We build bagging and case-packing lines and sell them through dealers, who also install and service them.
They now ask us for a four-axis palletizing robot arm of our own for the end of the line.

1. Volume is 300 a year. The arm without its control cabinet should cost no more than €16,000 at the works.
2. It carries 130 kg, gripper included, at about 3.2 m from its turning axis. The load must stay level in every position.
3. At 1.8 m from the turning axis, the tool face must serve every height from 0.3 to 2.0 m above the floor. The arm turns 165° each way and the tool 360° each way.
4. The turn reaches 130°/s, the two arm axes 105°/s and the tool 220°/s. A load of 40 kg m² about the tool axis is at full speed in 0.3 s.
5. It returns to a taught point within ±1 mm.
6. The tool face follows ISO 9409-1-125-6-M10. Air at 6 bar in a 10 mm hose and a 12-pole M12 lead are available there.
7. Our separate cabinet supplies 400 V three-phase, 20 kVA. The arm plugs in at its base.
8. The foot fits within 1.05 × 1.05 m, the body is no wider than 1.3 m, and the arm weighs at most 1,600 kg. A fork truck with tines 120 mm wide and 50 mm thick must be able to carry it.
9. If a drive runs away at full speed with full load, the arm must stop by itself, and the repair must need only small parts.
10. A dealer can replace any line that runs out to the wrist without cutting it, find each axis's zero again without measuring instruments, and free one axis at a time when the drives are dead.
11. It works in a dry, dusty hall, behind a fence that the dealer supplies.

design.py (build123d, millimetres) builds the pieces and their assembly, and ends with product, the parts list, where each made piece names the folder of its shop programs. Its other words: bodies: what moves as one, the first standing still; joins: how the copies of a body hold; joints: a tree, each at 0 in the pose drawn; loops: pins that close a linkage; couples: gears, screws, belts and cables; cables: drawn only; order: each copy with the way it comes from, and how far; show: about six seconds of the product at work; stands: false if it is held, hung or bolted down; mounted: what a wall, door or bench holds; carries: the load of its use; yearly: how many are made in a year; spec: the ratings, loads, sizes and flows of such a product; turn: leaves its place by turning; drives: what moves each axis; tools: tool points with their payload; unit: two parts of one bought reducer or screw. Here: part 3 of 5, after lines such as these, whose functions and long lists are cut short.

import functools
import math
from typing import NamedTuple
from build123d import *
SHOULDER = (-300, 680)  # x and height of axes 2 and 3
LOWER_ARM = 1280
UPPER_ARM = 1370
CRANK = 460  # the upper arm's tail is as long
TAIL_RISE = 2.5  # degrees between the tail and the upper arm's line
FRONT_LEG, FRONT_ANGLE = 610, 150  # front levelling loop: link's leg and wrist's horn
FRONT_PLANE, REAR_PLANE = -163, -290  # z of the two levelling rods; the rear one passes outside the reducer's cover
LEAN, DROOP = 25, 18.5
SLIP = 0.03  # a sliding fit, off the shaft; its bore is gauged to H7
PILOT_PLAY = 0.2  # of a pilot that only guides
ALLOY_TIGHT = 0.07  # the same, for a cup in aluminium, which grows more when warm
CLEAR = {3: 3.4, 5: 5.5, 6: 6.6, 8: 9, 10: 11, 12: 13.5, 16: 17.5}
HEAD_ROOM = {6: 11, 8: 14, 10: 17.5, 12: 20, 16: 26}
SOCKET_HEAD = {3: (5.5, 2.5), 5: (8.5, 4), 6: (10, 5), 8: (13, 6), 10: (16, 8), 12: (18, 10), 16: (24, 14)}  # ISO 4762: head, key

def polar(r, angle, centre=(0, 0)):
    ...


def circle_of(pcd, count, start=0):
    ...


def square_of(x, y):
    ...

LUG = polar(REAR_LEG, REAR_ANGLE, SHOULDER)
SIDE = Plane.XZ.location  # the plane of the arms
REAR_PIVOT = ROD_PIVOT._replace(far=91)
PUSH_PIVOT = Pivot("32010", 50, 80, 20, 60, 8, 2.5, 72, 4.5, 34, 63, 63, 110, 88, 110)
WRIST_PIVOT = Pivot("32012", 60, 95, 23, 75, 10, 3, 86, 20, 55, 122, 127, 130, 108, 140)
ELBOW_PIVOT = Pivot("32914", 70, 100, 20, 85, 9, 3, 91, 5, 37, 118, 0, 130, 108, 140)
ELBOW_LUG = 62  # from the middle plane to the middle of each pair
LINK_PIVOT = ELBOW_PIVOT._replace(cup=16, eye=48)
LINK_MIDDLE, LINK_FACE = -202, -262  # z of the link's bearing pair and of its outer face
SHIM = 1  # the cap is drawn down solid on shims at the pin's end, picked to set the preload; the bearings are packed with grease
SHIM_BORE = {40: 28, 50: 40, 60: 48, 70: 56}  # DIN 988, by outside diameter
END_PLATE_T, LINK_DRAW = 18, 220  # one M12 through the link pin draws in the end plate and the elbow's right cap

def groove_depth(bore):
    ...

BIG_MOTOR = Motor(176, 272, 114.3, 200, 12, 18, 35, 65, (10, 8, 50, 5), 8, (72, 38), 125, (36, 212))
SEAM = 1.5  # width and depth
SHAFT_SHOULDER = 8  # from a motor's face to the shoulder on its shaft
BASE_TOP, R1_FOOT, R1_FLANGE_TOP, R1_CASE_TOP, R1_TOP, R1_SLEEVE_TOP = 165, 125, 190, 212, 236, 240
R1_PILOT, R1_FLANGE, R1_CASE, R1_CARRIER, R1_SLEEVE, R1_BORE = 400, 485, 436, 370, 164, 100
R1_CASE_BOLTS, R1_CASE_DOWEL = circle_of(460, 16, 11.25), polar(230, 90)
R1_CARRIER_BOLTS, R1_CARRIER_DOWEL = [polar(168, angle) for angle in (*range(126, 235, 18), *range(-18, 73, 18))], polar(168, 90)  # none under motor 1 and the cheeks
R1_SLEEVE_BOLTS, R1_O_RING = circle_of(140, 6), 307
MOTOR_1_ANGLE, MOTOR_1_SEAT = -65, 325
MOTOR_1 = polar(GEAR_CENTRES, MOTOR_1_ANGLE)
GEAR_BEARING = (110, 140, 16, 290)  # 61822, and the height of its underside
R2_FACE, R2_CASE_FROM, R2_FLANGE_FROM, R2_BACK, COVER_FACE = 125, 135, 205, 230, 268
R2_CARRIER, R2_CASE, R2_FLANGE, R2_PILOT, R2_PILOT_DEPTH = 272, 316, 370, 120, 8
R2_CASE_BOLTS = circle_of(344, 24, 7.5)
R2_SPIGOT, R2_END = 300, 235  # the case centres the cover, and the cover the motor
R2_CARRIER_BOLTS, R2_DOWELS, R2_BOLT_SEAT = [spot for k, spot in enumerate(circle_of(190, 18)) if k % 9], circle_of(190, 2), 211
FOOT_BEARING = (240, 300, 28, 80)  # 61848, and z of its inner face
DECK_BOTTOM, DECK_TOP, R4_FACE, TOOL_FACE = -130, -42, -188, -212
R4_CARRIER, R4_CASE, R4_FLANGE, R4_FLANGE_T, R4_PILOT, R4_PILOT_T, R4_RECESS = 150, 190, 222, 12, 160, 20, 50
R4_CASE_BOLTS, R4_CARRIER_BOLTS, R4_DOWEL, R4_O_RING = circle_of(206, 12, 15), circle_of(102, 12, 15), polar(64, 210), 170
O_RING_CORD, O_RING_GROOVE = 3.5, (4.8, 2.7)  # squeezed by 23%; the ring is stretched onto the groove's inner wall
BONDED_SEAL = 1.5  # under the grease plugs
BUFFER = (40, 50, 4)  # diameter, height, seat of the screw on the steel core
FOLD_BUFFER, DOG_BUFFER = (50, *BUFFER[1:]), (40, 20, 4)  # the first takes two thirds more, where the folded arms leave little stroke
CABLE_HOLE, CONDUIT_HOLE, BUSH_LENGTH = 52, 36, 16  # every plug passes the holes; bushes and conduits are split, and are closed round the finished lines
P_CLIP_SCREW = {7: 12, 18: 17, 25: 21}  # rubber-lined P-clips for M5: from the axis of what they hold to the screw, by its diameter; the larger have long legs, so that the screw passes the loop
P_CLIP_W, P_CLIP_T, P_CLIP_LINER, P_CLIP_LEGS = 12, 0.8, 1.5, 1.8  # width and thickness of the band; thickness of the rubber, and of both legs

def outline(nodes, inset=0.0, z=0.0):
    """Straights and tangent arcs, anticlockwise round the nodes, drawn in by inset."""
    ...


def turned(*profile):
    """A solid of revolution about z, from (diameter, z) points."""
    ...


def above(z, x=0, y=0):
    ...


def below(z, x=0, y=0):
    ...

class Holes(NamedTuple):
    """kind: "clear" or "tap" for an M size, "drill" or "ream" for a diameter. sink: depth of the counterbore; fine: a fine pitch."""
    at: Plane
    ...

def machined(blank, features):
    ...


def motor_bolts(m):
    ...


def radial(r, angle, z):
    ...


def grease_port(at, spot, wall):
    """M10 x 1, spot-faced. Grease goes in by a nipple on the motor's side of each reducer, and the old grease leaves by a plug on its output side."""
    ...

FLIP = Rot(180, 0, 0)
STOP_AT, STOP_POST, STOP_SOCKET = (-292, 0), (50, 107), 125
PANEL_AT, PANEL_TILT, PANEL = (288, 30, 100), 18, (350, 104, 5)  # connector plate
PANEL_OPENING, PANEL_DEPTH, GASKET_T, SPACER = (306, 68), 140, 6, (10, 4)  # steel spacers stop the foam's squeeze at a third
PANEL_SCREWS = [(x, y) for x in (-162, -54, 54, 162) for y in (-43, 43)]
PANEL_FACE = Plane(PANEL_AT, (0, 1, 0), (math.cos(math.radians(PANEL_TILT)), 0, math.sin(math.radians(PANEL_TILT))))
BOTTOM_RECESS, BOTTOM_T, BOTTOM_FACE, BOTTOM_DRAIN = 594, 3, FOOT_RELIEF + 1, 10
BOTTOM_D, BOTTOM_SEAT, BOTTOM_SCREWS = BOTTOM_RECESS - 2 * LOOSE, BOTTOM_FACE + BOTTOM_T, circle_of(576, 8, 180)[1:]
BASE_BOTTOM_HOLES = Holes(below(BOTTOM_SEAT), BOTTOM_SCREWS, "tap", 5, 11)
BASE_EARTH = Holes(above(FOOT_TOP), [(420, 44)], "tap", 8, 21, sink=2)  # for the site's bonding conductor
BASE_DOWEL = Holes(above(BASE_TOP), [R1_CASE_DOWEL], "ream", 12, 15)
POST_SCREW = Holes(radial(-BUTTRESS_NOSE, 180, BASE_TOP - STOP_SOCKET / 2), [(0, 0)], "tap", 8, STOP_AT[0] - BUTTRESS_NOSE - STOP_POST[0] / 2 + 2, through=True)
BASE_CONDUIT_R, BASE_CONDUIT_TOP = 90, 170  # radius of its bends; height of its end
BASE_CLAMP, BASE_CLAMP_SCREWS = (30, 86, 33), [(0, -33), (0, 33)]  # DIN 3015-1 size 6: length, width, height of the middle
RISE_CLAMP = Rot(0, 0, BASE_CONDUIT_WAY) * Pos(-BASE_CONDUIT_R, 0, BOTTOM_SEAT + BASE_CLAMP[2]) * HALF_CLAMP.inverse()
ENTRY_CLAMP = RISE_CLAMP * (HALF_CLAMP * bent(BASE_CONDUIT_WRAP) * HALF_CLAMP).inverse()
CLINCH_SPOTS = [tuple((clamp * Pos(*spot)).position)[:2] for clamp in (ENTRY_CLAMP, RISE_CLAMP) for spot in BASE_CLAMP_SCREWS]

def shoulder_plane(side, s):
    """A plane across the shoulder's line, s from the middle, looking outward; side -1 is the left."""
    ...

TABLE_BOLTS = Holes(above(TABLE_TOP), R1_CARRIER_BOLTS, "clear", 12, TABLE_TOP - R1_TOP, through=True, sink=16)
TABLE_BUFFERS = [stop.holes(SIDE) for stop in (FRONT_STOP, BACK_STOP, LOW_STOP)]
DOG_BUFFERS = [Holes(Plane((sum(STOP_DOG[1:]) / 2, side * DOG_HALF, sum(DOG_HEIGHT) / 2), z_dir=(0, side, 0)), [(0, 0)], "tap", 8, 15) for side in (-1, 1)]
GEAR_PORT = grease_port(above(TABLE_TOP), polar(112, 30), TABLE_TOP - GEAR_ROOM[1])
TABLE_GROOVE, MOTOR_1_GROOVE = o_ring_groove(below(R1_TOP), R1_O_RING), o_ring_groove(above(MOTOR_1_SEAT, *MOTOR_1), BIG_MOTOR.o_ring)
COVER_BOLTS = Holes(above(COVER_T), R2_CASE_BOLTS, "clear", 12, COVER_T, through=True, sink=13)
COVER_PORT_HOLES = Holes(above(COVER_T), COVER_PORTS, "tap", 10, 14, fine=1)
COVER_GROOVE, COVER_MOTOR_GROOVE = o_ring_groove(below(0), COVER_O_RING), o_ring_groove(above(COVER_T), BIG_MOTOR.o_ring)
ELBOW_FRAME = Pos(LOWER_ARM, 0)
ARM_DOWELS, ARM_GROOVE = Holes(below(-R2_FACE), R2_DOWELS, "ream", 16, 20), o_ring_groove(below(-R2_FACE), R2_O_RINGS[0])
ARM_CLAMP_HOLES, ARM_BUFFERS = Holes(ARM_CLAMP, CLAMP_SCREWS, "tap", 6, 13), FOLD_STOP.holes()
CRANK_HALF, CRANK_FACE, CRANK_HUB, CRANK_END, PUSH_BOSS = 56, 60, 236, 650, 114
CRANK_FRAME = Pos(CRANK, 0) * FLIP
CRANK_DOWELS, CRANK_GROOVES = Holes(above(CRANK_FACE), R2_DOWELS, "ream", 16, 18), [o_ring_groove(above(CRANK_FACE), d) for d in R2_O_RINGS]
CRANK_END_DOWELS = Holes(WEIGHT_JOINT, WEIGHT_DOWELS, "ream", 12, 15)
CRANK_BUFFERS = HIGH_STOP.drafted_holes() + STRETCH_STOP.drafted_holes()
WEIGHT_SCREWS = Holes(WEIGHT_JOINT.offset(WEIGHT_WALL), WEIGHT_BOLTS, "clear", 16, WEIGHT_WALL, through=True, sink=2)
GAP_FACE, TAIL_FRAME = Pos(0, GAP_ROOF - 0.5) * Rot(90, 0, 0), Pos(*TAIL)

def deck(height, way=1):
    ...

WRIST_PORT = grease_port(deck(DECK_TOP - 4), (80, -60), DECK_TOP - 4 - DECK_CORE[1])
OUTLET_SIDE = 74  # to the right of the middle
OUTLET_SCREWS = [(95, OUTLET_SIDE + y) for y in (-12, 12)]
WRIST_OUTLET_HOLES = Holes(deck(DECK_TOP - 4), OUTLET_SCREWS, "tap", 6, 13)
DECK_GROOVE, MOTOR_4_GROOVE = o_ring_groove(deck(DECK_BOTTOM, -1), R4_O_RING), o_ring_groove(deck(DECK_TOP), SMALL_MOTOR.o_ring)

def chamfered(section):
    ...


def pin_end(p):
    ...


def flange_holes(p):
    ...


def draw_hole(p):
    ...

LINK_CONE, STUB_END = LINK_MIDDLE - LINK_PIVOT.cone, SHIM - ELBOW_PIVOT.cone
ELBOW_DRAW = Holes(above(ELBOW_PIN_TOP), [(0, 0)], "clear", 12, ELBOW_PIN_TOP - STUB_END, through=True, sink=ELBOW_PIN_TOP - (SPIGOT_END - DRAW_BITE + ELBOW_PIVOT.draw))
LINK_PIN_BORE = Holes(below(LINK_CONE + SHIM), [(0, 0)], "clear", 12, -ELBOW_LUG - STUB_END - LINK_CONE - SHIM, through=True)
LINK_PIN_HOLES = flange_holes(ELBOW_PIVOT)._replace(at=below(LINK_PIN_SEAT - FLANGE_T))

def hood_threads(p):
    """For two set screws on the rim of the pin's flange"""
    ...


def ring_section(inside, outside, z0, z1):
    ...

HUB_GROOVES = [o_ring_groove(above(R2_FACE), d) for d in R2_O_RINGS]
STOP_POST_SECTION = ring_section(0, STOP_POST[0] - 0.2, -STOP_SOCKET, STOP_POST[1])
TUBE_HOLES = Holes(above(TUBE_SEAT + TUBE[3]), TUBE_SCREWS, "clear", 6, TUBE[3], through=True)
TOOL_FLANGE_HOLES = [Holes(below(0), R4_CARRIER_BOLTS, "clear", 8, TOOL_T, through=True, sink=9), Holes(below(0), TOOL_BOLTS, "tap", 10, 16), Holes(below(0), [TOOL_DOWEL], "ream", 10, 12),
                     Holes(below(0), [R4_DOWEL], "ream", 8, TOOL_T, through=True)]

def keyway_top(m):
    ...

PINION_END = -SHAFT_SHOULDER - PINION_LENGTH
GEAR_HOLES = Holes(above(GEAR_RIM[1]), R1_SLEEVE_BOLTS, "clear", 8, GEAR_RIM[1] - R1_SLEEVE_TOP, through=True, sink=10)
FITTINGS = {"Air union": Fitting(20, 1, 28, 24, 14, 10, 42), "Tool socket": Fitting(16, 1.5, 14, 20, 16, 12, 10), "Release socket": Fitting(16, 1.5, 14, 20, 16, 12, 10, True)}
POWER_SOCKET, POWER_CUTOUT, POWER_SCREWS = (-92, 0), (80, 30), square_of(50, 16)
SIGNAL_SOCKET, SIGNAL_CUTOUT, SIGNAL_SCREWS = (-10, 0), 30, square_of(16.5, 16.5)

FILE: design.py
SOCKET_FLANGE = 5
SOCKET_SCREWS = [(cx + x, cy + y) for (cx, cy), spots in ((POWER_SOCKET, POWER_SCREWS), (SIGNAL_SOCKET, SIGNAL_SCREWS)) for x, y in spots]
BOARD_AT, BOARD, BOARD_HOLES, BOARD_HOLE, STANDOFF = (101, 0), (96, 60, 1.6), square_of(43, 25), 3.2, 40
STANDOFF_SPOTS = [(BOARD_AT[0] + x, BOARD_AT[1] + y) for x, y in BOARD_HOLES]
PANEL_CORNER, EARTH_AT = 8, (BOARD_AT[0], 17)  # the earth screw lies under the board
AIR_INLET, TOOL_INLET = (29, -16), (29, 16)
RELEASE_INLET = (BOARD_AT[0], -6)  # for the box with the four brake buttons, which hangs outside the fence
PANEL_FITTINGS = [("Air union", AIR_INLET), ("Tool socket", TOOL_INLET), ("Release socket", RELEASE_INLET)]
CELL_AT, CELL_PEGS, CELL_PEG = (-6, 19), [(-23.24, 6), (23.24, -6)], 2.64  # holder for an AA cell
BRAKE_INLET, BACKUP_PLUG = (0, 2), (-41, -2)
BRAKE_PLUGS, BUTTON_PLUGS = ([(18 * (k - 1.5), y) for k in range(4)] for y in (-24, -10))
# The outlet plate is a bent strip on the wrist's deck: its upright carries the gripper's fittings, and its raised tail holds the conduit
OUTLET_WIDTH, OUTLET_T, OUTLET_BEND = 46, 5, 5
OUTLET_FOOT, OUTLET_HEIGHT = (60, 128), 114  # x from axis 4 of its two outer corners
OUTLET_RISE, OUTLET_TAIL = 35, 62  # degrees; from the corner to the conduit
OUTLET_FACE = Plane((OUTLET_FOOT[0], OUTLET_SIDE, 0), (0, -1, 0), (-1, 0, 0))
OUTLET_RING = Plane(Pos(OUTLET_FOOT[1], OUTLET_SIDE) * Rot(0, -OUTLET_RISE, 0) * Pos(OUTLET_TAIL, 0, OUTLET_T))
OUTLET_FITTINGS = [("Air union", (0, 96)), ("Tool socket", (0, 66))]


def fitting_holes(fittings):
    return [([spot], FITTINGS[name].thread) for name, spot in fittings]


def make_connector_plate():
    with BuildPart() as plate:
        with BuildSketch():
            RectangleRounded(*PANEL[:2], PANEL_CORNER)
            with Locations(POWER_SOCKET):
                RectangleRounded(*POWER_CUTOUT, 3, mode=Mode.SUBTRACT)
            for spots, d in ((PANEL_SCREWS, CLEAR[6]), ([SIGNAL_SOCKET], SIGNAL_CUTOUT), ([*SOCKET_SCREWS, EARTH_AT], 5), (STANDOFF_SPOTS, CLEAR[3]), *fitting_holes(PANEL_FITTINGS)):
                with Locations(*spots):
                    Circle(d / 2, mode=Mode.SUBTRACT)
        extrude(amount=PANEL[2])
    return plate.part


def make_outlet_plate():
    (front, rear), half = OUTLET_FOOT, OUTLET_WIDTH / 2
    tip = polar(OUTLET_TAIL, OUTLET_RISE, (rear, 0))
    outside = [(front, OUTLET_HEIGHT), (front, 0), (rear, 0), tip]
    inside = [polar(OUTLET_T, OUTLET_RISE + 90, tip), (rear - OUTLET_T * math.tan(math.radians(OUTLET_RISE / 2)), OUTLET_T), (front + OUTLET_T, OUTLET_T), (front + OUTLET_T, OUTLET_HEIGHT)]
    with BuildPart() as plate:
        with BuildSketch(Plane.XZ.offset(-OUTLET_SIDE)) as section:
            Polygon(*outside, *inside, align=None)
            for corners, radius in ((outside[1:3], OUTLET_BEND + OUTLET_T), (inside[1:3], OUTLET_BEND)):
                fillet([section.vertices().sort_by_distance(corner)[0] for corner in corners], radius)
        extrude(amount=half, both=True)
        fillet(plate.edges().filter_by(Axis.X).group_by(Axis.Z)[-1], PANEL_CORNER)
        with Locations(OUTLET_RING):
            Cylinder(half, OUTLET_T, align=(Align.CENTER, Align.CENTER, Align.MAX))
            Hole(CONDUIT_HOLE / 2, OUTLET_T)
        with Locations(*OUTLET_SCREWS):
            Hole(CLEAR[6] / 2, OUTLET_T)
        with BuildSketch(OUTLET_FACE):
            for spots, d in fitting_holes(OUTLET_FITTINGS):
                with Locations(*spots):
                    Circle(d / 2)
        extrude(amount=-OUTLET_T, mode=Mode.SUBTRACT)
    return plate.part


def make_gasket():
    with BuildPart() as gasket:
        with BuildSketch():
            RectangleRounded(*PANEL[:2], PANEL_CORNER)
            RectangleRounded(*PANEL_OPENING, PANEL_CORNER, mode=Mode.SUBTRACT)
            with Locations(*PANEL_SCREWS):
                Circle(SPACER[0] / 2, mode=Mode.SUBTRACT)
        extrude(amount=GASKET_T)
    return gasket.part


def make_brake_and_battery_board():
    with BuildPart() as board:
        with BuildSketch():
            Rectangle(*BOARD[:2])
            with Locations(*BOARD_HOLES):
                Circle(BOARD_HOLE / 2, mode=Mode.SUBTRACT)
            with Locations(CELL_AT), Locations(*CELL_PEGS):
                Circle(CELL_PEG / 2, mode=Mode.SUBTRACT)
        extrude(amount=BOARD[2])
    return board.part


def make_screw(d, length):
    head, key = SOCKET_HEAD[d]
    with BuildPart() as screw:
        add(turned((0, -length), (d - 1.2 * min(d / 6, 1), -length), (d, 0.6 * min(d / 6, 1) - length), (d, 0), (head, 0), (head, 0.9 * d), (head - 0.2 * d, d), (0, d)))
        with BuildSketch(Plane.XY.offset(d)):
            RegularPolygon(key / 2, 6, major_radius=False)
        extrude(amount=-0.55 * d, mode=Mode.SUBTRACT)
    return screw.part


def make_set_screw(d, length):
    with BuildPart() as screw:
        add(turned((0, -length), (d - 1.2, -length), (d, 0.6 - length), (d, 0), (0, 0)))
        with BuildSketch():
            RegularPolygon(d / 4, 6, major_radius=False)
        extrude(amount=-d / 2, mode=Mode.SUBTRACT)
    return screw.part


def make_dowel(d, length):
    return turned((0, 0), (0.8 * d, 0), (d, 0.1 * d), (d, length - 0.1 * d), (0.8 * d, length), (0, length))


GREASE_NIPPLE_D = 10  # thread, major diameter
GREASE_NIPPLE_DEEP = 5.5  # length of the thread
GREASE_NIPPLE_AF = 11  # hexagon, across flats
GREASE_NIPPLE_BODY = 3  # height of the hexagon
GREASE_NIPPLE_ANGLE = 0  # the head's lean from the thread's axis
GREASE_NIPPLE_Z = 3  # height at which the head's axis leaves the thread's
GREASE_NIPPLE_OUT = 0  # along the head's axis to its foot
GREASE_NIPPLE_HEAD = 6.5  # diameter of the head's bead, which the coupler grips


def make_grease_nipple_nipple():
    lean = math.radians(GREASE_NIPPLE_ANGLE)
    along = (math.sin(lean), 0, math.cos(lean))
    with BuildPart() as nipple:
        Cylinder(GREASE_NIPPLE_D / 2, GREASE_NIPPLE_DEEP, align=(Align.CENTER, Align.CENTER, Align.MAX))
        chamfer(nipple.edges().group_by(Axis.Z)[0], 0.6)
        with BuildSketch():
            RegularPolygon(GREASE_NIPPLE_AF / 2, 6, major_radius=False, rotation=30)  # a flat faces +x
        extrude(amount=GREASE_NIPPLE_BODY)
        with BuildSketch(Plane(origin=(0, 0, GREASE_NIPPLE_Z), x_dir=(along[2], 0, -along[0]), z_dir=(0, -1, 0))):  # half the head
            f = GREASE_NIPPLE_OUT
            Polygon((0, 0), (3, 0), (3, f), (2.45, f + 1.4), (2.45, f + 2.8), (GREASE_NIPPLE_HEAD / 2, f + 3.8), (GREASE_NIPPLE_HEAD / 2, f + 4.9), (1.6, f + 7.5), (0, f + 7.5), align=None)
        revolve(axis=Axis((0, 0, GREASE_NIPPLE_Z), along))
        with Locations(Plane(origin=(0, 0, GREASE_NIPPLE_Z), x_dir=(along[2], 0, -along[0]), z_dir=along).offset(GREASE_NIPPLE_OUT + 7.5)):
            Cylinder(1, 1, mode=Mode.SUBTRACT)
            with Locations((0, 0, -0.9)):
                Sphere(0.9)  # the ball that closes it
        with Locations((0, 0, -GREASE_NIPPLE_DEEP)):
            Cylinder(1.25, GREASE_NIPPLE_DEEP + GREASE_NIPPLE_Z, align=(Align.CENTER, Align.CENTER, Align.MIN), mode=Mode.SUBTRACT)
    return nipple.part


def make_fitting(name):
    f = FITTINGS[name]
    with BuildPart() as fitting:
        add(turned((0, -f.back), (f.thread - 1, -f.back), (f.thread, 0.5 - f.back), (f.thread, 0), (f.head - 1, 0), (f.head - 1, f.high - 1), (f.head - 3, f.high), (0, f.high)))
        with BuildSketch():
            RegularPolygon(f.head / 2, 6, major_radius=False)
        extrude(amount=5)
        with Locations(above(f.high), *([] if f.wired else [below(-f.back)])):
            Hole(f.bore / 2, f.deep)
    return fitting.part


CLAMP_SINK = 8


def make_clamp_half(size, spots, conduit):
    """Its back at z = 0; two of them pinch the conduit."""
    length, width, high = size
    with BuildPart() as half:
        Box(length, width, high, align=(Align.CENTER, Align.CENTER, Align.MIN))
        with Locations((0, 0, high)):
            Cylinder(conduit / 2, length, rotation=(0, 90, 0), mode=Mode.SUBTRACT)
        add(Holes(below(0), spots, "clear", 6, high, through=True, sink=CLAMP_SINK).tools(), mode=Mode.SUBTRACT)
    return half.part


P_CLIP_BEND, P_CLIP_HOLE, P_CLIP_WIDE = 1.5, 5.3, 14.4  # inner radius of the upper leg's bend; screw hole; width over the rubber


def clip_height(d):
    return d / 2 + P_CLIP_LINER + P_CLIP_T


def clip_bends(d):
    """Along the middle of the band: the radii of the loop and of the upper leg's bend, that leg's height, and the angle and x at which its bend stands."""
    r, b, leg = clip_height(d) - P_CLIP_T / 2, P_CLIP_BEND + P_CLIP_T / 2, P_CLIP_LEGS - P_CLIP_T / 2
    fall = math.asin((clip_height(d) - leg - b) / (r + b))
    return r, b, leg, math.degrees(fall), (r + b) * math.cos(fall)


def make_p_clip_band(d):
    (r, b, leg, fall, x), end = clip_bends(d), P_CLIP_SCREW[d] + P_CLIP_W / 2
    with BuildPart() as band:
        with BuildLine(Plane.XZ) as path:
            Line((end, P_CLIP_T / 2), (0, P_CLIP_T / 2))
            CenterArc((0, clip_height(d)), r, -90, -270 - fall)
            CenterArc((x, leg + b), b, 180 - fall, 90 + fall)
            Line((x, leg), (end, leg))
        with BuildSketch(Plane(origin=(end, 0, P_CLIP_T / 2), x_dir=(0, 1, 0), z_dir=(-1, 0, 0))):
            Rectangle(P_CLIP_W, P_CLIP_T)
        sweep(path=path.line)
        with Locations((P_CLIP_SCREW[d], 0)):
            Cylinder(P_CLIP_HOLE / 2, 2 * P_CLIP_LEGS + 2, mode=Mode.SUBTRACT)
        fillet(band.edges().filter_by(Axis.Z).group_by(Axis.X)[-1], 0.4 * P_CLIP_W)
    return band.part


def make_p_clip_liner(d):
    *_, fall, x = clip_bends(d)
    with BuildPart() as liner:
        with BuildSketch(Plane.YZ) as channel:  # it grips the band's edges
            with Locations((0, (P_CLIP_T + P_CLIP_LINER - 0.8) / 2)):
                Rectangle(P_CLIP_WIDE, P_CLIP_T + P_CLIP_LINER + 0.8)
            with Locations((0, P_CLIP_T / 2)):
                Rectangle(P_CLIP_W + 0.1, P_CLIP_T + 0.1, mode=Mode.SUBTRACT)
            with Locations((0, -0.5)):
                Rectangle(P_CLIP_W - 4, 1.2, mode=Mode.SUBTRACT)
        extrude(amount=x - 2.5)
        revolve(channel.sketch, axis=Axis((0, 0, clip_height(d)), (0, 1, 0)), revolution_arc=round(258 + fall))
        split(bisect_by=Plane.XY)  # the screw presses the lips flat on the face below
    return liner.part


def make_screw_plug():
    """On its bonded seal."""
    with BuildPart() as plug:
        add(turned((0, BONDED_SEAL - 8), (9, BONDED_SEAL - 8), (10, BONDED_SEAL - 7.5), (10, 0), (16, 0), (16, BONDED_SEAL), (14, BONDED_SEAL), (14, BONDED_SEAL + 3), (0, BONDED_SEAL + 3)))
        with BuildSketch(Plane.XY.offset(BONDED_SEAL + 3)):
            RegularPolygon(2.5, 6, major_radius=False)
        extrude(amount=-5, mode=Mode.SUBTRACT)
    return plug.part


def raceway(p, z):
    """The diameter of a cup's raceway, z from its back."""
    return p.od - 0.38 * (p.od - p.bore) + 2 * z * math.tan(math.radians(14))


def make_bearing_cup(p):
    wide = 0.76 * p.width
    return turned((raceway(p, 0), 0), (p.od - 2, 0), (p.od, 1), (p.od, wide), (raceway(p, wide), wide))


def make_bearing_cone(p):
    """With its rollers and cage."""
    low, high, rib = 0.12 * p.width, 0.8 * p.width, p.bore + 0.52 * (p.od - p.bore)
    return turned((p.bore, 0.5), (p.bore + 7, 0.5), (p.bore + 7, low), (raceway(p, low) - 0.08, low), (raceway(p, high) - 0.08, high), (rib, high), (rib, p.width), (p.bore + 2, p.width), (p.bore, p.width - 1))


def make_ball_ring(bore, od, width, outer):
    """One ring of a sealed ball bearing; the balls go with the inner one."""
    middle, ball = (bore + od) / 2, 0.3 * (od - bore)
    with BuildPart() as ring:
        add(turned(*chamfered(ring_section(middle + 0.6 * ball, od, 0, width) if outer else ring_section(bore, middle - 0.6 * ball, 0, width))))
        with Locations((0, 0, width / 2)):
            Torus(middle / 2, ball / 2 + 0.04 * outer, mode=Mode.SUBTRACT if outer else Mode.ADD)
    return ring.part


def make_seal(d, od, width):
    """A rotary shaft seal, its lip toward -z."""
    room = od - d
    return turned((d, 0.28 * width), (d + 0.35 * room, 0.05 * width), (d + 0.45 * room, 0.05 * width), (d + 0.45 * room, 0.7 * width), (od - 0.3 * room, 0.7 * width), (od - 0.3 * room, 0), (od - 1, 0), (od, 0.8),
                  (od, width), (d + 0.25 * room, width), (d + 0.25 * room, 0.65 * width))


def make_snap_ring(p):
    """Wound from flat strip, without lugs."""
    return turned(*ring_section(p.shoulder, p.od + 2 * groove_depth(p.od) - ALLOY_TIGHT, 0, p.ring))


def make_o_ring(d):
    with BuildPart() as ring:
        Torus((d + O_RING_CORD) / 2, O_RING_CORD / 2)
    return ring.part


def make_shim(bore):
    return turned(*ring_section(SHIM_BORE[bore], bore - 0.1, 0, SHIM))


def make_cable_bush(d, holes):
    """Split rubber, squeezed into a hole of diameter d. holes: (x, y, diameter)."""
    with BuildPart() as bush:
        add(turned((0, -BUSH_LENGTH), (d - 2, -BUSH_LENGTH), (d + 1.5, 3 - BUSH_LENGTH), (d + 1.5, 0), (d + 10, 0), (d + 8, 3), (0, 3)))
        for x, y, bore in holes:
            with Locations((x, y)):
                Cylinder(bore / 2, 40, mode=Mode.SUBTRACT)
    return bush.part


RING_TERMINAL_HOLE = 5.3  # hole in the ring
RING_TERMINAL_B = 9.5  # ring's outer diameter
RING_TERMINAL_T = 1  # ring thickness
RING_TERMINAL_F = 8.3  # from the stud's axis to the sleeve
RING_TERMINAL_H = 13.5  # sleeve length
RING_TERMINAL_BARREL = 5.6  # barrel's outer diameter; its bore is BARREL - 2 T
RING_TERMINAL_BARRELL = 6.2  # barrel length
RING_TERMINAL_SLEEVE = 6.7  # sleeve diameter before crimping


def make_ring_terminal_terminal():
    with BuildPart() as terminal:
        with BuildSketch():
            Circle(RING_TERMINAL_B / 2)
            with Locations((RING_TERMINAL_F / 2 - 0.1, 0)):
                Rectangle(RING_TERMINAL_F - 0.2, 0.85 * RING_TERMINAL_BARREL)  # the neck, which runs into the barrel
            Circle(RING_TERMINAL_HOLE / 2, mode=Mode.SUBTRACT)
        extrude(amount=RING_TERMINAL_T)
        with BuildSketch(Plane.YZ.offset(RING_TERMINAL_F - 0.8)):
            with Locations((0, RING_TERMINAL_BARREL / 2)):
                Circle(RING_TERMINAL_BARREL / 2)
                Circle(RING_TERMINAL_BARREL / 2 - RING_TERMINAL_T, mode=Mode.SUBTRACT)
        extrude(amount=RING_TERMINAL_BARRELL)
    return terminal.part


def make_ring_terminal_sleeve():
    with BuildPart() as sleeve:
        with BuildSketch(Plane.YZ.offset(RING_TERMINAL_F)):
            with Locations((0, RING_TERMINAL_BARREL / 2)):
                Circle(RING_TERMINAL_SLEEVE / 2)
                Circle(RING_TERMINAL_BARREL / 2 + 0.03, mode=Mode.SUBTRACT)
        extrude(amount=RING_TERMINAL_H)
        fillet(sleeve.edges().filter_by(GeomType.CIRCLE).group_by(Axis.X)[-1].sort_by(SortBy.RADIUS)[-1], 0.2)
    return sleeve.part


def make_buffer(d, high, core):
    return turned((CLEAR[8], 0), (d, 0), (d, high - 4), (d - 8, high), (HEAD_ROOM[8] + 1, high), (HEAD_ROOM[8] + 1, core), (CLEAR[8], core))


def make_standoff():
    with BuildPart() as standoff:
        with BuildSketch():
            RegularPolygon(2.75, 6, major_radius=False)
            Circle(1.5, mode=Mode.SUBTRACT)
        extrude(amount=STANDOFF)
    return standoff.part


def make_base_socket(power):
    with BuildPart() as socket:
        with BuildSketch():
            RectangleRounded(*((112, 46) if power else (44, 44)), 5)
            with Locations(*(POWER_SCREWS if power else SIGNAL_SCREWS)):
                Circle(CLEAR[5] / 2, mode=Mode.SUBTRACT)
        extrude(amount=SOCKET_FLANGE)
        for z, amount, less, mode in ((0, 26, -6, Mode.ADD), (0, -12, 1, Mode.ADD), (26, -16, 1, Mode.SUBTRACT)):
            with BuildSketch(Plane.XY.offset(z)):
                if power:
                    RectangleRounded(POWER_CUTOUT[0] - less, POWER_CUTOUT[1] - less, 4)
                else:
                    Circle((SIGNAL_CUTOUT - less) / 2)
            extrude(amount=amount, mode=mode)
        with Locations((0, 14, 18)):
            Box(4, 4, 16)  # the key
    return socket.part


def motor_room(m):
    """Bore of the housing, and where the stator begins and ends and the brake begins and ends."""
    return round(0.8 * m.frame), m.flange + 6, round(0.66 * m.length), round(0.72 * m.length), m.length - 16


def power_socket(m):
    return Pos(0, -m.frame / 2 - 14, 0.8 * m.length) * FLIP


def encoder_socket(m):
    return Pos(0, -m.cap[0] / 2 - 8, m.length + m.cap[1] / 2) * Rot(90, 0, 0)


def make_motor_housing(m):
    corner, bell = motor_bolts(m)[0][0] - SOCKET_HEAD[m.screw][0] / 2 - 3, 0.8 * m.length
    room, front, *_, back = motor_room(m)
    octagon = lambda half, cut: [(x * a, y * b, 6) for a, b in ((1, -1), (1, 1), (-1, 1), (-1, -1)) for x, y in ((cut, half), (half, cut))[::-a * b]]
    with BuildPart() as housing:
        with BuildSketch():
            RectangleRounded(m.frame + 4, m.frame + 4, 0.09 * m.frame)
            with Locations(*motor_bolts(m)):
                Circle(CLEAR[m.screw] / 2, mode=Mode.SUBTRACT)
        extrude(amount=m.flange)
        with BuildSketch(Plane.XY.offset(m.flange)) as body:
            Rectangle(m.frame, m.frame)
            with Locations(*square_of(corner + 20, corner + 20)):
                Rectangle(40, 40, mode=Mode.SUBTRACT)
            fillet(body.vertices(), 4)
        extrude(amount=bell - m.flange)
        with BuildSketch(*[Plane.XY.offset(z) for z in m.seams]):
            Rectangle(m.frame + 2, m.frame + 2)
            Rectangle(m.frame - 2 * SEAM, m.frame - 2 * SEAM, mode=Mode.SUBTRACT)
        extrude(amount=SEAM, mode=Mode.SUBTRACT)
        half, cut = m.frame / 2 - 1, 2 * corner - m.frame / 2 + 4
        add(Solid.make_loft([outline(octagon(half, cut), inset, z) for inset, z in ((0, bell), (1, m.length - 14), (5, m.length))], ruled=True))
        with Locations(*[(*spot, m.length) for spot in circle_of(0.86 * m.frame, 4, 22.5)]):  # the end bell's screws
            Cylinder(4.5, 2, align=(Align.CENTER, Align.CENTER, Align.MIN))
            Cylinder(2, 6, mode=Mode.SUBTRACT)
        Cylinder((m.spigot - SLIP) / 2, 4, align=(Align.CENTER, Align.CENTER, Align.MAX))
        with Locations(power_socket(m)):
            with Locations((0, -3, 0)):
                Box(38, 34, 34, align=(Align.CENTER, Align.CENTER, Align.MAX))
            Cylinder(10, 14, align=(Align.CENTER, Align.CENTER, Align.MAX), mode=Mode.SUBTRACT)
        add(turned((0, -5), (m.shaft + 10.1, -5), (m.shaft + 10.1, front), (room, front), (room, back), (20.1, back), (20.1, m.length + 1), (0, m.length + 1)), mode=Mode.SUBTRACT)
    return housing.part


def make_stator(m):
    room, front, end, *_ = motor_room(m)
    bore = 0.5 * m.frame
    return turned((bore + 6, front + 4), (room - 10, front + 4), (room - 10, front + 20), (room, front + 20), (room, end - 16), (room - 10, end - 16), (room - 10, end), (bore + 6, end), (bore + 6, end - 16), (bore, end - 16), (bore, front + 20), (bore + 6, front + 20))


def make_brake(m):
    room, _, _, start, back = motor_room(m)
    return turned((m.shaft + 14, start), (room - 8, start), (room - 8, back), (m.shaft + 14, back), (m.shaft + 14, start + 12), (0.6 * room + 2, start + 12), (0.6 * room + 2, start + 6), (m.shaft + 14, start + 6))


def make_encoder(m):
    d, high = m.cap
    with BuildPart() as encoder:
        add(turned((20.4, m.length), (d, m.length), (d - 2, m.length + high - 4), (d - 10, m.length + high), (0, m.length + high), (0, m.length + 16), (20.4, m.length + 16)))
        with Locations(encoder_socket(m)):
            Cylinder(10, 16, align=(Align.CENTER, Align.CENTER, Align.MAX))
            Cylinder(6, 10, align=(Align.CENTER, Align.CENTER, Align.MAX), mode=Mode.SUBTRACT)
    return encoder.part


def make_key(m):
    width, height, length, depth = m.key
    with BuildPart() as key:
        with BuildSketch(Plane.YZ.offset(m.shaft / 2 - depth)):
            with Locations((0, -(m.reach + SHAFT_SHOULDER) / 2)):
                SlotOverall(length, width, rotation=90)
        extrude(amount=height)
    return key.part


def make_rotor(m):
    room, front, end, start, back = motor_room(m)
    neck, core, disc = m.shaft + 10, 0.5 * m.frame - 2, 0.6 * room
    with BuildPart() as rotor:
        add(turned((m.end_screw, -m.reach), (m.shaft - 1, -m.reach), (m.shaft, 0.5 - m.reach), (m.shaft, -SHAFT_SHOULDER), (neck, -SHAFT_SHOULDER), (neck, front + 0.1), (neck + 6, front + 0.1), (neck + 6, front + 20), (core, front + 20),
                   (core, end - 16), (neck, end - 16), (neck, start + 6.3), (disc, start + 6.3), (disc, start + 11.7), (neck, start + 11.7), (neck, back - 0.1), (20, back - 0.1), (20, m.length + 14), (0, m.length + 14),
                   (0, 22 - m.reach), (m.end_screw, 22 - m.reach)))
        add(make_key(m), mode=Mode.SUBTRACT)
    return rotor.part


def make_plug(thread, d, length):
    return turned((0, -9), (thread, -9), (thread, 0), (d, 0), (d, 0.35 * length), (d - 4, 0.35 * length), (d - 4, 0.8 * length), (d - 8, length), (0, length))


def make_coupling(thread, d, length):
    """A socket on a cable's end; its face at z = 0."""
    return turned((0, -length), (d - 8, -length), (d - 4, -0.8 * length), (d, -0.7 * length), (d, 0), (thread, 0), (thread, -10), (0, -10))


def make_input_gear(m, sleeve, stem, length):
    with BuildPart() as gear:
        add(turned((CLEAR[m.end_screw], -length), (stem, -length), (stem, -m.reach - 7), (sleeve, -m.reach - 7), (sleeve, -SHAFT_SHOULDER - 1), (m.shaft, -SHAFT_SHOULDER - 1), (m.shaft, -m.reach), (CLEAR[m.end_screw], -m.reach)))
        Box(keyway_top(m), m.key[0], m.reach, align=(Align.MIN, Align.CENTER, Align.MAX), mode=Mode.SUBTRACT)
    return gear.part


def reducer_case(outside, bore, z0, z1):
    """The pin ring: the outside, closed by a bore with a rib between the two main bearings."""
    third = (z1 - z0) / 3
    return turned(*outside, (bore, z1), (bore, z1 - third), (bore - 12, z1 - third - 6), (bore - 12, z0 + third + 6), (bore, z0 + third), (bore, z0))


def carrier_rim(d, z0, z1):
    third = (z1 - z0) / 3
    return [(d, z0 + third - 0.05), (d - 12, z0 + third + 5.95), (d - 12, z1 - third - 5.95), (d, z1 - third + 0.05)]


def threaded(holes):
    """The threads of a bought unit, for the product's list."""
    ends = lambda spot, z: tuple((holes.at.location * Pos(*spot, z)).position)
    return [{"male": False, "d": holes.size, "pitch": holes.pitch, "from": ends(spot, 0), "to": ends(spot, -holes.depth)} for spot in holes.spots]


R1_CASE_HOLES = Holes(above(R1_FLANGE_TOP), R1_CASE_BOLTS, "clear", 12, R1_FLANGE_TOP - BASE_TOP, through=True)
R1_CARRIER_HOLES, R1_SLEEVE_HOLES = Holes(above(R1_TOP), R1_CARRIER_BOLTS, "tap", 12, 25), Holes(above(R1_SLEEVE_TOP), R1_SLEEVE_BOLTS, "tap", 8, 18)
R2_CARRIER_HOLES = Holes(above(R2_END - 3), R2_CARRIER_BOLTS, "clear", 16, R2_END - 3 - R2_FACE, through=True, sink=R2_END - 3 - R2_BOLT_SEAT)
R4_CASE_HOLES = Holes(below(DECK_BOTTOM - R4_FLANGE_T), R4_CASE_BOLTS, "clear", 8, R4_FLANGE_T, through=True)
R4_CARRIER_HOLES = Holes(below(R4_FACE), R4_CARRIER_BOLTS, "tap", 8, 19)
R1_DOWEL_HOLE, R4_DOWEL_HOLE = Holes(above(R1_TOP), [R1_CARRIER_DOWEL], "ream", 12, 15), Holes(below(R4_FACE), [R4_DOWEL], "ream", 8, 10)
R1_DRAIN = grease_port(radial(R1_FLANGE / 2, 45, (BASE_TOP + R1_FLANGE_TOP) / 2), (0, 0), 14)  # a passage leads to it from the case's lowest point
R2_DRAIN, R2_DRAIN_DOWN = grease_port(radial(R2_CASE / 2, 0, R2_CASE_FROM + 18), (0, 0), (R2_CASE - R2_CARRIER) / 2 + 1), 15  # degrees below the front
R4_DRAIN = grease_port(radial(R4_CASE / 2, 0, R4_FACE + 14), (0, 0), (R4_CASE - R4_CARRIER) / 2 + 1)
R4_TOP = DECK_BOTTOM + R4_PILOT_T
INPUT_GEAR_2, INPUT_GEAR_4 = (56, 30, 118), (34, 18, 86)  # sleeve, stem, length from the motor's face


def make_reducer_1_case():
    pilot, wall, low = R1_PILOT - PILOT_PLAY, (R1_PILOT + R1_CARRIER) / 4, R1_FOOT + 8
    outside = [(pilot - 2, R1_FOOT + 1), (pilot, R1_FOOT + 2), (pilot, BASE_TOP), (R1_FLANGE, BASE_TOP), (R1_FLANGE, R1_FLANGE_TOP - 2), (R1_FLANGE - 4, R1_FLANGE_TOP), (R1_CASE, R1_FLANGE_TOP), (R1_CASE, R1_CASE_TOP)]
    passage = [Holes(R1_DRAIN.at, [(0, 0)], "drill", 7, R1_FLANGE / 2 - wall + 4), Holes(below(low - 4, *polar(wall, 45)), [(0, 0)], "drill", 6, R1_DRAIN.at.origin.Z - low + 4),
               Holes(radial(wall, 45, low), [(0, 0)], "drill", 5, 10)]
    return machined(reducer_case(outside, R1_CARRIER + 0.1, R1_FOOT + 1, R1_CASE_TOP), [R1_CASE_HOLES, R1_CASE_HOLES._replace(spots=[R1_CASE_DOWEL], kind="ream"), R1_DRAIN, *passage])


def make_reducer_1_carrier():
    d, bore = R1_CARRIER - SLIP, R1_SLEEVE + 0.1
    return machined(turned((R1_BORE + 20.1, R1_FOOT + 2), (d, R1_FOOT + 2), *carrier_rim(d, R1_FOOT + 1, R1_CASE_TOP), (d, R1_TOP - 1), (d - 2, R1_TOP), (bore, R1_TOP), (bore, R1_FOOT + 29.9), (R1_BORE + 20.1, R1_FOOT + 29.9)), [R1_CARRIER_HOLES, R1_DOWEL_HOLE])


def make_reducer_1_sleeve():
    return machined(turned((R1_BORE, R1_FOOT + 3), (R1_BORE + 20, R1_FOOT + 3), (R1_BORE + 20, R1_FOOT + 30), (R1_SLEEVE, R1_FOOT + 30), (R1_SLEEVE, R1_SLEEVE_TOP), (R1_BORE + 2, R1_SLEEVE_TOP), (R1_BORE, R1_SLEEVE_TOP - 1)), [R1_SLEEVE_HOLES])


def make_reducer_2_case():
    d, spigot = R2_CASE - SLIP, R2_SPIGOT - SLIP
    outside = [(d - 3, R2_CASE_FROM), (d, R2_CASE_FROM + 1.5), (d, R2_FLANGE_FROM), (R2_FLANGE - 3, R2_FLANGE_FROM), (R2_FLANGE - 1, R2_FLANGE_FROM + 1), (R2_FLANGE - 1, R2_BACK),
               (spigot, R2_BACK), (spigot, R2_END - 0.5), (spigot - 1, R2_END)]
    return machined(reducer_case(outside, R2_CARRIER + 0.1, R2_CASE_FROM, R2_END), [Holes(above(R2_BACK), R2_CASE_BOLTS, "clear", 12, R2_BACK - R2_FLANGE_FROM, through=True), R2_DRAIN])


def make_reducer_2_carrier():
    floor, bore = R2_FACE + R2_PILOT_DEPTH, INPUT_GEAR_2[0] + 1
    return machined(turned((0, floor), (R2_PILOT, floor), (R2_PILOT, R2_FACE + 1), (R2_PILOT + 2, R2_FACE), (R2_CARRIER, R2_FACE), *carrier_rim(R2_CARRIER, R2_CASE_FROM, R2_END), (R2_CARRIER, R2_END - 3), (bore, R2_END - 3), (bore, floor + 5), (0, floor + 5)),
                    [R2_CARRIER_HOLES, Holes(below(R2_FACE), R2_DOWELS, "ream", 16, 22)])

def make_reducer_4_case():
    under, pilot = DECK_BOTTOM - R4_FLANGE_T, R4_PILOT - SLIP
    outside = [(R4_CASE, R4_FACE + 1.5), (R4_CASE, under), (R4_FLANGE, under), (R4_FLANGE, DECK_BOTTOM), (pilot, DECK_BOTTOM), (pilot, R4_TOP - 1), (pilot - 2, R4_TOP)]
    return machined(reducer_case(outside, R4_CARRIER + 0.1, R4_FACE + 1.5, R4_TOP), [R4_CASE_HOLES, R4_DRAIN])


def make_reducer_4_carrier():
    bore = INPUT_GEAR_4[1] + 1
    return machined(turned((0, R4_FACE + 6), (R4_RECESS, R4_FACE + 6), (R4_RECESS, R4_FACE + 1), (R4_RECESS + 2, R4_FACE), (R4_CARRIER, R4_FACE), *carrier_rim(R4_CARRIER, R4_FACE + 1.5, R4_TOP), (R4_CARRIER, R4_TOP - 2), (bore, R4_TOP - 2), (bore, R4_FACE + 45), (0, R4_FACE + 45)), [R4_CARRIER_HOLES, R4_DOWEL_HOLE])


# ---------------------------------------------------------------- the pose
ARM_ANGLE, CRANK_ANGLE = 90 - LEAN, DROOP + TAIL_RISE
ELBOW = polar(LOWER_ARM, ARM_ANGLE, SHOULDER)
WRIST = polar(-UPPER_ARM, DROOP, ELBOW)
CRANK_PIN = polar(CRANK, CRANK_ANGLE, SHOULDER)


def in_plane(at, angle=0.0, z=0.0):
    return SIDE * Pos(*at, z) * Rot(0, 0, angle)


HOME = Location()
LOWER_AT, CRANK_AT, UPPER_AT = in_plane(SHOULDER, ARM_ANGLE), in_plane(SHOULDER, CRANK_ANGLE), in_plane(ELBOW, DROOP)
LINK_AT, WRIST_AT, PUSH_AT = in_plane(ELBOW), in_plane(WRIST), in_plane(CRANK_PIN, ARM_ANGLE)
REAR_AT, FRONT_AT = in_plane(LUG, ARM_ANGLE, REAR_PLANE), in_plane(polar(FRONT_LEG, FRONT_ANGLE, WRIST), DROOP, FRONT_PLANE)
DECK_AT = WRIST_AT * deck(0).location
PLATE_AT = PANEL_FACE.location * Pos(0, 0, SPACER[1])
BOARD_PLACE = PLATE_AT * Pos(*BOARD_AT, -STANDOFF) * FLIP
MOTOR_AT = {1: Pos(*MOTOR_1, MOTOR_1_SEAT) * Rot(0, 0, -90), 2: shoulder_plane(1, COVER_FACE).location, 3: shoulder_plane(-1, COVER_FACE).location, 4: DECK_AT * Pos(0, 0, DECK_TOP) * Rot(0, 0, 90)}
ENCODER_AT = {axis: at * Rot(0, 0, {1: 180, 4: 55}.get(axis, 0)) for axis, at in MOTOR_AT.items()}  # the sockets of axes 1 and 4 look away from the crank's dog and the upper arm
WASHER_T = 1
EARTH_PLACE = PLATE_AT * Pos(*EARTH_AT, -WASHER_T) * Rot(0, 180, 0)
UP, DOWN, LEFT, RIGHT = (0, 0, 1), (0, 0, -1), (0, -1, 0), (0, 1, 0)

# ---------------------------------------------------------------- copies, what they move with, how they are joined, and their order
# Screws are of class 12.9 and are torqued with thread locker.
places, joins, bodies = {}, [], {"base": []}


def put(piece, body, *locations):
    """Notes copies of a piece on a body, and gives their names."""
    first = len(places.setdefault(piece, []))
    places[piece] += locations
    names = [f"{piece}-{first + k + 1}" for k in range(len(locations))]
    bodies.setdefault(body, []).extend(names)
    return names


def join(how, names, other):
    joins.extend([name, other[0], how] for name in names)
    return names


def axis_of(place, way=1):
    return tuple(round(v * way, 5) for v in Plane(place).z_dir)


def step(names, way=None, travel=60):
    return {"put": names, "from": way, "travel": travel} if way else {"put": names}


def group(name, steps, way, travel):
    return [{"group": name, "steps": steps}, step(["@" + name], way, travel)]


def screws(d, length, body, locations):
    return step(put(f"Screw M{d}x{length}", body, *locations), axis_of(locations[0]), length + 2 * d)


def on(place, holes, lift=0.0):
    return [place * spot for spot in holes.screws(lift)]


def seal_in(groove, place, host, body):
    at, d = place * groove.at.location, round(groove.d - groove.width - 1)
    return step(join("press", put(f"O-ring {d}", body, at * Pos(0, 0, -groove.depth / 2)), host), axis_of(at), 10)


def dowels_in(holes, place, host, body, length):
    name = "Dowel" if holes.size == 12 else f"Dowel {holes.size}x{length}"
    return step(join("press", put(name, body, *on(place, holes, -holes.depth)), host), axis_of(place * holes.at.location), length + 10)


def screwed_in(name, body, spots):
    return step(put(name, body, *spots), axis_of(spots[0]), 35)


def buffers_on(patterns, place, body, name="Buffer", core=BUFFER[2]):
    return [part for holes in patterns for part in (step(put(name, body, *on(place, holes)), axis_of(place * holes.at.location), 10), screws(8, 16, body, on(place, holes, core)))]


def toward(angle):
    x, z = polar(1, angle)
    return round(x, 5), 0, round(z, 5)


def fill_eye(p, at, eye, eye_body, pin_body, seals=(1, -1), gap=None):
    """Snap rings, bearings and seals go into an eye on the bench. gap: the way in from the side, where another lug stands before the far face."""
    enter = lambda names, side, travel: {"put": names, "path": [axis_of(at, -p.eye), gap]} if gap and side < 0 else step(names, axis_of(at, side), travel)
    steps = [enter(join("snap", put(f"Snap ring {p.od}", eye_body, at * Pos(0, 0, z)), eye), 1 if z > 0 else -1, 90) for z in p.rings]
    for side in (1, -1):
        face = at if side > 0 else at * FLIP
        cup = join("press", put(f"Cup {p.bearing}", eye_body, face * Pos(0, 0, p.cup)), eye)
        steps.append(enter(cup + put(f"Cone {p.bearing}", pin_body, face * Pos(0, 0, p.cup)), side, 70))
        if side in seals:
            steps.append(enter(join("press", put(f"Seal {p.land}", eye_body, face * Pos(0, 0, p.eye - 1 - p.seal)), eye), side, 30))
    return steps


def hood_on(p, hood, at, body):
    seat = at * Pos(0, 0, p.near)
    return [step(put(hood, body, seat), axis_of(at), 40), *[step(put("Set screw", body, spot), axis_of(spot), 12) for thread in hood_threads(p) for spot in on(seat, thread)]]


def pin_up(p, kind, at, body, hood=None, access=None):
    """The pin slides in and is screwed to the near lug; the cap is drawn in from the far one. access: its way in from the side, where the axis is blocked."""
    cap = put("Rear rod cap" if p is REAR_PIVOT else f"{kind} cap", body, at)
    bench, way_in = group(f"{cap[0]} with shims", [step(cap), step(put(f"Shims {p.bore}", body, at * Pos(0, 0, pin_end(p) - SHIM)), axis_of(at), p.far)], axis_of(at, -1), p.far + 60)
    return [step(put(f"{kind} pin", body, at), axis_of(at), p.near + p.far + 120), screws(8, 20, body, on(at, flange_holes(p))),
            bench, {"put": way_in["put"], "path": [axis_of(at, p.cone - p.far - 6), access]} if access else way_in, screws(12, p.draw, body, on(at, draw_hole(p))),
            *(hood_on(p, hood, at, body) if hood else [])]


def fit_motor(axis, size, m, body, gear, gear_screw, spin=0):
    """A motor gets its key and gear on the bench, and then goes onto its seat. Gives the steps and the names of stator, rotor and gear."""
    at, rotor_body = MOTOR_AT[axis], f"rotor {axis}"
    shaft, socket = at * Rot(0, 0, spin), ENCODER_AT[axis] * encoder_socket(m)
    fixed = [name for part in ("housing", "stator", "brake", "encoder") for name in put(f"{size} motor {part}", body, ENCODER_AT[axis] if part == "encoder" else at)]
    rotor, wheel = put(f"{size} motor rotor", rotor_body, shaft), put(gear, rotor_body, shaft)
    bench = [step(fixed + rotor), step(put(f"{size} key", rotor_body, shaft), tuple(round(v, 5) for v in Plane(shaft).x_dir), 20), step(wheel, axis_of(at, -1), 80)]
    if axis == 1:
        bench.append(step(put("Shaft end washer", rotor_body, shaft * Pos(0, 0, PINION_END) * FLIP), DOWN, 20))
    bench.append(screws(m.end_screw, gear_screw[0], rotor_body, [shaft * Pos(0, 0, -gear_screw[1]) * FLIP]))
    bench.append(step(put("Power plug", body, at * power_socket(m)), axis_of(at, -1), 20))
    length = 35 if m.screw == 12 else 25
    return [*group(f"motor {axis}", bench, axis_of(at), 160), screws(m.screw, length, body, [at * Pos(*spot, m.flange) for spot in motor_bolts(m)]),
            step(put("Encoder plug", body, socket), axis_of(socket), 15)], fixed[1], rotor[0], wheel[0]


def ball_bearing(name, at, outer_body, inner_body):
    return put(f"Outer ring {name}", outer_body, at), put(f"Inner ring {name}", inner_body, at)


# Base and axis 1
GEAR_AT = Rot(0, 0, MOTOR_1_ANGLE)
base = put("Base", "base", HOME)
reducer_1 = put("Reducer 1 case", "base", HOME) + put("Reducer 1 carrier", "turntable", HOME) + put("Reducer 1 input sleeve", "centre gear", GEAR_AT)
centre_gear, turntable, cable_tube = put("Centre gear", "centre gear", GEAR_AT), put("Turntable", "turntable", HOME), put("Cable tube", "turntable", HOME)
gear_outer, gear_inner = ball_bearing("61822", Pos(0, 0, GEAR_BEARING[3]), "turntable", "centre gear")
join("press", gear_inner, centre_gear)
tube_seal = join("press", put("Seal 80", "centre gear", Pos(0, 0, R1_FOOT + 14) * FLIP), reducer_1[2:])
post, post_screw = put("Stop post", "base", Pos(*STOP_AT, BASE_TOP)), radial(STOP_POST_SECTION[1][0] / 2 + 20 - STOP_AT[0], 180, POST_SCREW.at.origin.Z).location
bottom_cover, CLAMP_SEATS = put("Bottom cover", "base", Pos(0, 0, BOTTOM_FACE)), [clamp * Pos(0, 0, -BASE_CLAMP[2]) for clamp in (ENTRY_CLAMP, RISE_CLAMP)]
lower_halves, upper_halves = (put("Base clamp half", "base", *[seat * half for seat in CLAMP_SEATS]) for half in (HOME, Pos(0, 0, 2 * BASE_CLAMP[2]) * FLIP))
base_conduit = put("Base conduit", "base", HOME)
join("clamp", upper_halves, base_conduit)
bench = [step(bottom_cover), step(join("press", put("Clinch standoff", "base", *[Pos(*spot, BOTTOM_FACE) for spot in CLINCH_SPOTS]), bottom_cover), DOWN, 20),
         step(lower_halves, UP, 20), step(base_conduit, UP), step(upper_halves, UP), screws(6, 60, "base", [Pos(*spot, BOTTOM_SEAT + 2 * BASE_CLAMP[2] - CLAMP_SINK) for spot in CLINCH_SPOTS])]
order = [step(base), *group("bottom cover", bench, DOWN, BASE_CONDUIT_TOP + 10), screwed_in("Bottom screw with thread lock", "base", on(HOME, BASE_BOTTOM_HOLES, BOTTOM_T)),
         dowels_in(BASE_DOWEL, HOME, base, "base", 30),
         *group("reducer 1", [step(reducer_1), step(tube_seal, DOWN, 30), screwed_in("Grease plug", "base", on(HOME, R1_DRAIN))], UP, 120), screws(12, 45, "base", on(HOME, R1_CASE_HOLES)),
         step(post, UP, STOP_SOCKET + 20), screwed_in("Post screw", "base", [post_screw]), screws(8, 16, "base", on(HOME, BASE_EARTH)),
         step(centre_gear, UP), screws(8, 50, "centre gear", on(GEAR_AT, GEAR_HOLES)), step(gear_outer + gear_inner, UP), dowels_in(R1_DOWEL_HOLE, HOME, reducer_1[1:], "turntable", 30),
         *group("turntable", [step(turntable), seal_in(TABLE_GROOVE, HOME, turntable, "turntable"), *buffers_on(TABLE_BUFFERS, HOME, "turntable"),
                              *buffers_on(DOG_BUFFERS, HOME, "turntable", "Dog buffer", DOG_BUFFER[2])], UP, 150), screws(12, 80, "turntable", on(HOME, TABLE_BOLTS)),
         step(cable_tube, UP, 230), screws(6, 20, "turntable", on(HOME, TUBE_HOLES)), screwed_in("Grease nipple", "turntable", on(HOME, GEAR_PORT)),
         seal_in(MOTOR_1_GROOVE, HOME, turntable, "turntable")]
steps, stator_1, rotor_1, pinion = fit_motor(1, "Large", BIG_MOTOR, "turntable", "Pinion", (20, 4 - PINION_END), MOTOR_1_ANGLE + 90)
order += steps

# Lower arm with the crank in its foot, and the drives of axes 2 and 3
lower_arm, crank = put("Lower arm", "lower arm", LOWER_AT), put("Crank", "crank", CRANK_AT)
crank_hub, crank_shaft = put("Crank hub", "crank", CRANK_AT), join("press", put("Crank shaft", "lower arm", LOWER_AT * FLIP), lower_arm)
foot_outer, foot_inner = ball_bearing("61848", LOWER_AT * Pos(0, 0, FOOT_BEARING[3]), "lower arm", "crank")
crank_outer, crank_inner = ball_bearing("6212", CRANK_AT * Pos(0, 0, -CRANK_FACE), "crank", "lower arm")
join("press", foot_inner, crank_hub), join("press", crank_inner, crank_shaft)
push_rod, CRANK_PIN_AT, TAIL_AT = put("Push rod", "push rod", PUSH_AT), CRANK_AT * CRANK_FRAME, UPPER_AT * TAIL_FRAME
push_eyes = fill_eye(PUSH_PIVOT, CRANK_PIN_AT, push_rod, "push rod", "crank") + fill_eye(PUSH_PIVOT, TAIL_AT, push_rod, "push rod", "upper arm")
order += group("arms", [step(lower_arm), seal_in(ARM_GROOVE, LOWER_AT, lower_arm, "lower arm"), dowels_in(ARM_DOWELS, LOWER_AT, lower_arm, "lower arm", 40), *buffers_on([ARM_BUFFERS], LOWER_AT, "lower arm", "Fold buffer"),
                        *group("crank", [step(crank), step(crank_outer + crank_inner, RIGHT), dowels_in(CRANK_END_DOWELS, CRANK_AT, crank, "crank", 30),
                                         *[seal_in(groove, CRANK_AT, crank, "crank") for groove in CRANK_GROOVES], *buffers_on(CRANK_BUFFERS, CRANK_AT, "crank")], toward(ARM_ANGLE - 100), 400),
                        *group("hub", [step(crank_hub), step(foot_outer + foot_inner, RIGHT), *[seal_in(groove, CRANK_AT, crank_hub, "crank") for groove in HUB_GROOVES]], LEFT, 90),
                        dowels_in(CRANK_DOWELS, CRANK_AT, crank, "crank", 100), step(crank_shaft, RIGHT, 110),
                        *group("push rod", [step(push_rod), *push_eyes], toward(ARM_ANGLE + 20), 250), *pin_up(PUSH_PIVOT, "Push rod", CRANK_PIN_AT, "crank")], toward(50), 600)
drive = {}
for axis, side, body, arm_at, bolt, spin in ((2, 1, "lower arm", LOWER_AT * FLIP, 110, -R2_DRAIN_DOWN), (3, -1, "crank", CRANK_AT, 180, 180 + R2_DRAIN_DOWN)):
    case_at, cover_at, out = shoulder_plane(side, 0).location * Rot(0, 0, spin), shoulder_plane(side, R2_BACK).location, (0, side, 0)
    carrier, cover = put("Shoulder reducer carrier", body, arm_at), put("Reducer cover", "turntable", cover_at)
    inlet, vent = sorted(on(cover_at, COVER_PORT_HOLES), key=lambda port: -port.position.Z)
    order += [step(put("Shoulder reducer case", "turntable", case_at) + carrier, out, 150), screws(16, bolt, body, on(arm_at, R2_CARRIER_HOLES)),
              *group(f"cover {axis}", [step(cover), *[seal_in(groove, cover_at, cover, "turntable") for groove in (COVER_GROOVE, COVER_MOTOR_GROOVE)]], out, 60),
              screws(12, 70, "turntable", on(cover_at, COVER_BOLTS)), screwed_in("Grease nipple", "turntable", [inlet]), screwed_in("Grease plug", "turntable", [vent]),
              screwed_in("Grease plug", "turntable", on(case_at, R2_DRAIN))]
    steps, *drive[axis] = fit_motor(axis, "Large", BIG_MOTOR, "turntable", "Shoulder input gear", (70, INPUT_GEAR_2[2]))
    drive[axis] += carrier
    order += steps

# Upper arm, link and counterweight
upper_arm, link, ELBOW_AT = put("Upper arm", "upper arm", UPPER_AT), put("Link", "link", LINK_AT), LOWER_AT * ELBOW_FRAME
LUGS_AT, GAP_WAY = [side * Pos(0, 0, ELBOW_LUG) for side in (ELBOW_AT, ELBOW_AT * FLIP)], axis_of(UPPER_AT * GAP_FACE, 260)
arm_eyes = [part for at in LUGS_AT for part in fill_eye(ELBOW_PIVOT, at, upper_arm, "upper arm", "lower arm", gap=GAP_WAY)] + fill_eye(WRIST_PIVOT, WRIST_AT, upper_arm, "upper arm", "wrist")
elbow_caps = []
for at in LUGS_AT:
    cap, shims = put("Elbow cap", "lower arm", at), put(f"Shims {ELBOW_PIVOT.bore}", "lower arm", at * Pos(0, 0, -ELBOW_PIVOT.cone))
    elbow_caps += [{"group": f"{cap[0]} with shims", "steps": [step(cap), step(shims, axis_of(at), 30)]}, {"put": [f"@{cap[0]} with shims"], "path": [axis_of(at, -ELBOW_PIVOT.eye), GAP_WAY, axis_of(at, 700)]}]
link_eye = fill_eye(LINK_PIVOT, ELBOW_AT * Pos(0, 0, LINK_MIDDLE), link, "link", "lower arm", seals=(1,))
order += [*group("upper arm", [step(upper_arm), *arm_eyes], toward(ARM_ANGLE + 20), 300),
          step(put("Link pin", "lower arm", ELBOW_AT), RIGHT, 140), screws(8, 20, "lower arm", on(ELBOW_AT, LINK_PIN_HOLES)),
          step(put("Elbow pin", "lower arm", LUGS_AT[0]), LEFT, 180), screws(8, 20, "lower arm", on(LUGS_AT[0], flange_holes(ELBOW_PIVOT))), *elbow_caps,
          screws(12, ELBOW_PIVOT.draw, "lower arm", on(LUGS_AT[0], ELBOW_DRAW)), *hood_on(ELBOW_PIVOT, "Large hood", LUGS_AT[0], "lower arm"),
          *group("link", [step(link), *link_eye], RIGHT, 120),
          step(put(f"Shims {ELBOW_PIVOT.bore}", "lower arm", ELBOW_AT * Pos(0, 0, LINK_CONE)), RIGHT),
          step(put("End plate", "lower arm", ELBOW_AT), RIGHT), screws(12, LINK_DRAW, "lower arm", on(ELBOW_AT, LINK_PIN_BORE, END_PLATE_T + SHIM)),
          step(join("press", put("Link cover", "link", LINK_AT * Pos(0, 0, LINK_FACE) * FLIP), link), RIGHT),
          *pin_up(PUSH_PIVOT, "Push rod", TAIL_AT, "upper arm"),
          step(put("Counterweight", "crank", CRANK_AT), toward(CRANK_ANGLE), 120), screws(16, 65, "crank", on(CRANK_AT, WEIGHT_SCREWS))]

# Wrist and axis 4
TOOL_AT, OUTLET_PLACE = DECK_AT * Pos(0, 0, TOOL_FACE), WRIST_AT * WRIST_OUTLET_HOLES.at.location
wrist, carrier_4 = put("Wrist housing", "wrist", WRIST_AT), put("Wrist reducer carrier", "flange", DECK_AT)
bench = [step(wrist), *[seal_in(groove, WRIST_AT, wrist, "wrist") for groove in (DECK_GROOVE, MOTOR_4_GROOVE)], screwed_in("Grease nipple", "wrist", on(WRIST_AT, WRIST_PORT)),
         {"put": join("glue", put("Conduit saddle", "wrist", WRIST_AT), wrist), "path": [axis_of(WRIST_AT, -60), (0, 0, 200)]},
         step(put("Outlet plate", "wrist", OUTLET_PLACE), UP, 20), screws(6, 16, "wrist", on(WRIST_AT, WRIST_OUTLET_HOLES, OUTLET_T)),
         *[screwed_in(name, "wrist", [OUTLET_PLACE * OUTLET_FACE.location * Pos(*spot)]) for name, spot in OUTLET_FITTINGS],
         step(put("Wrist reducer case", "wrist", DECK_AT) + carrier_4, DOWN), screws(8, 30, "wrist", on(DECK_AT, R4_CASE_HOLES)),
         screwed_in("Grease plug", "wrist", on(DECK_AT, R4_DRAIN)), dowels_in(R4_DOWEL_HOLE, DECK_AT, carrier_4, "flange", 20),
         step(put("Tool flange", "flange", TOOL_AT), DOWN), screws(8, 30, "flange", on(TOOL_AT, TOOL_FLANGE_HOLES[0]))]
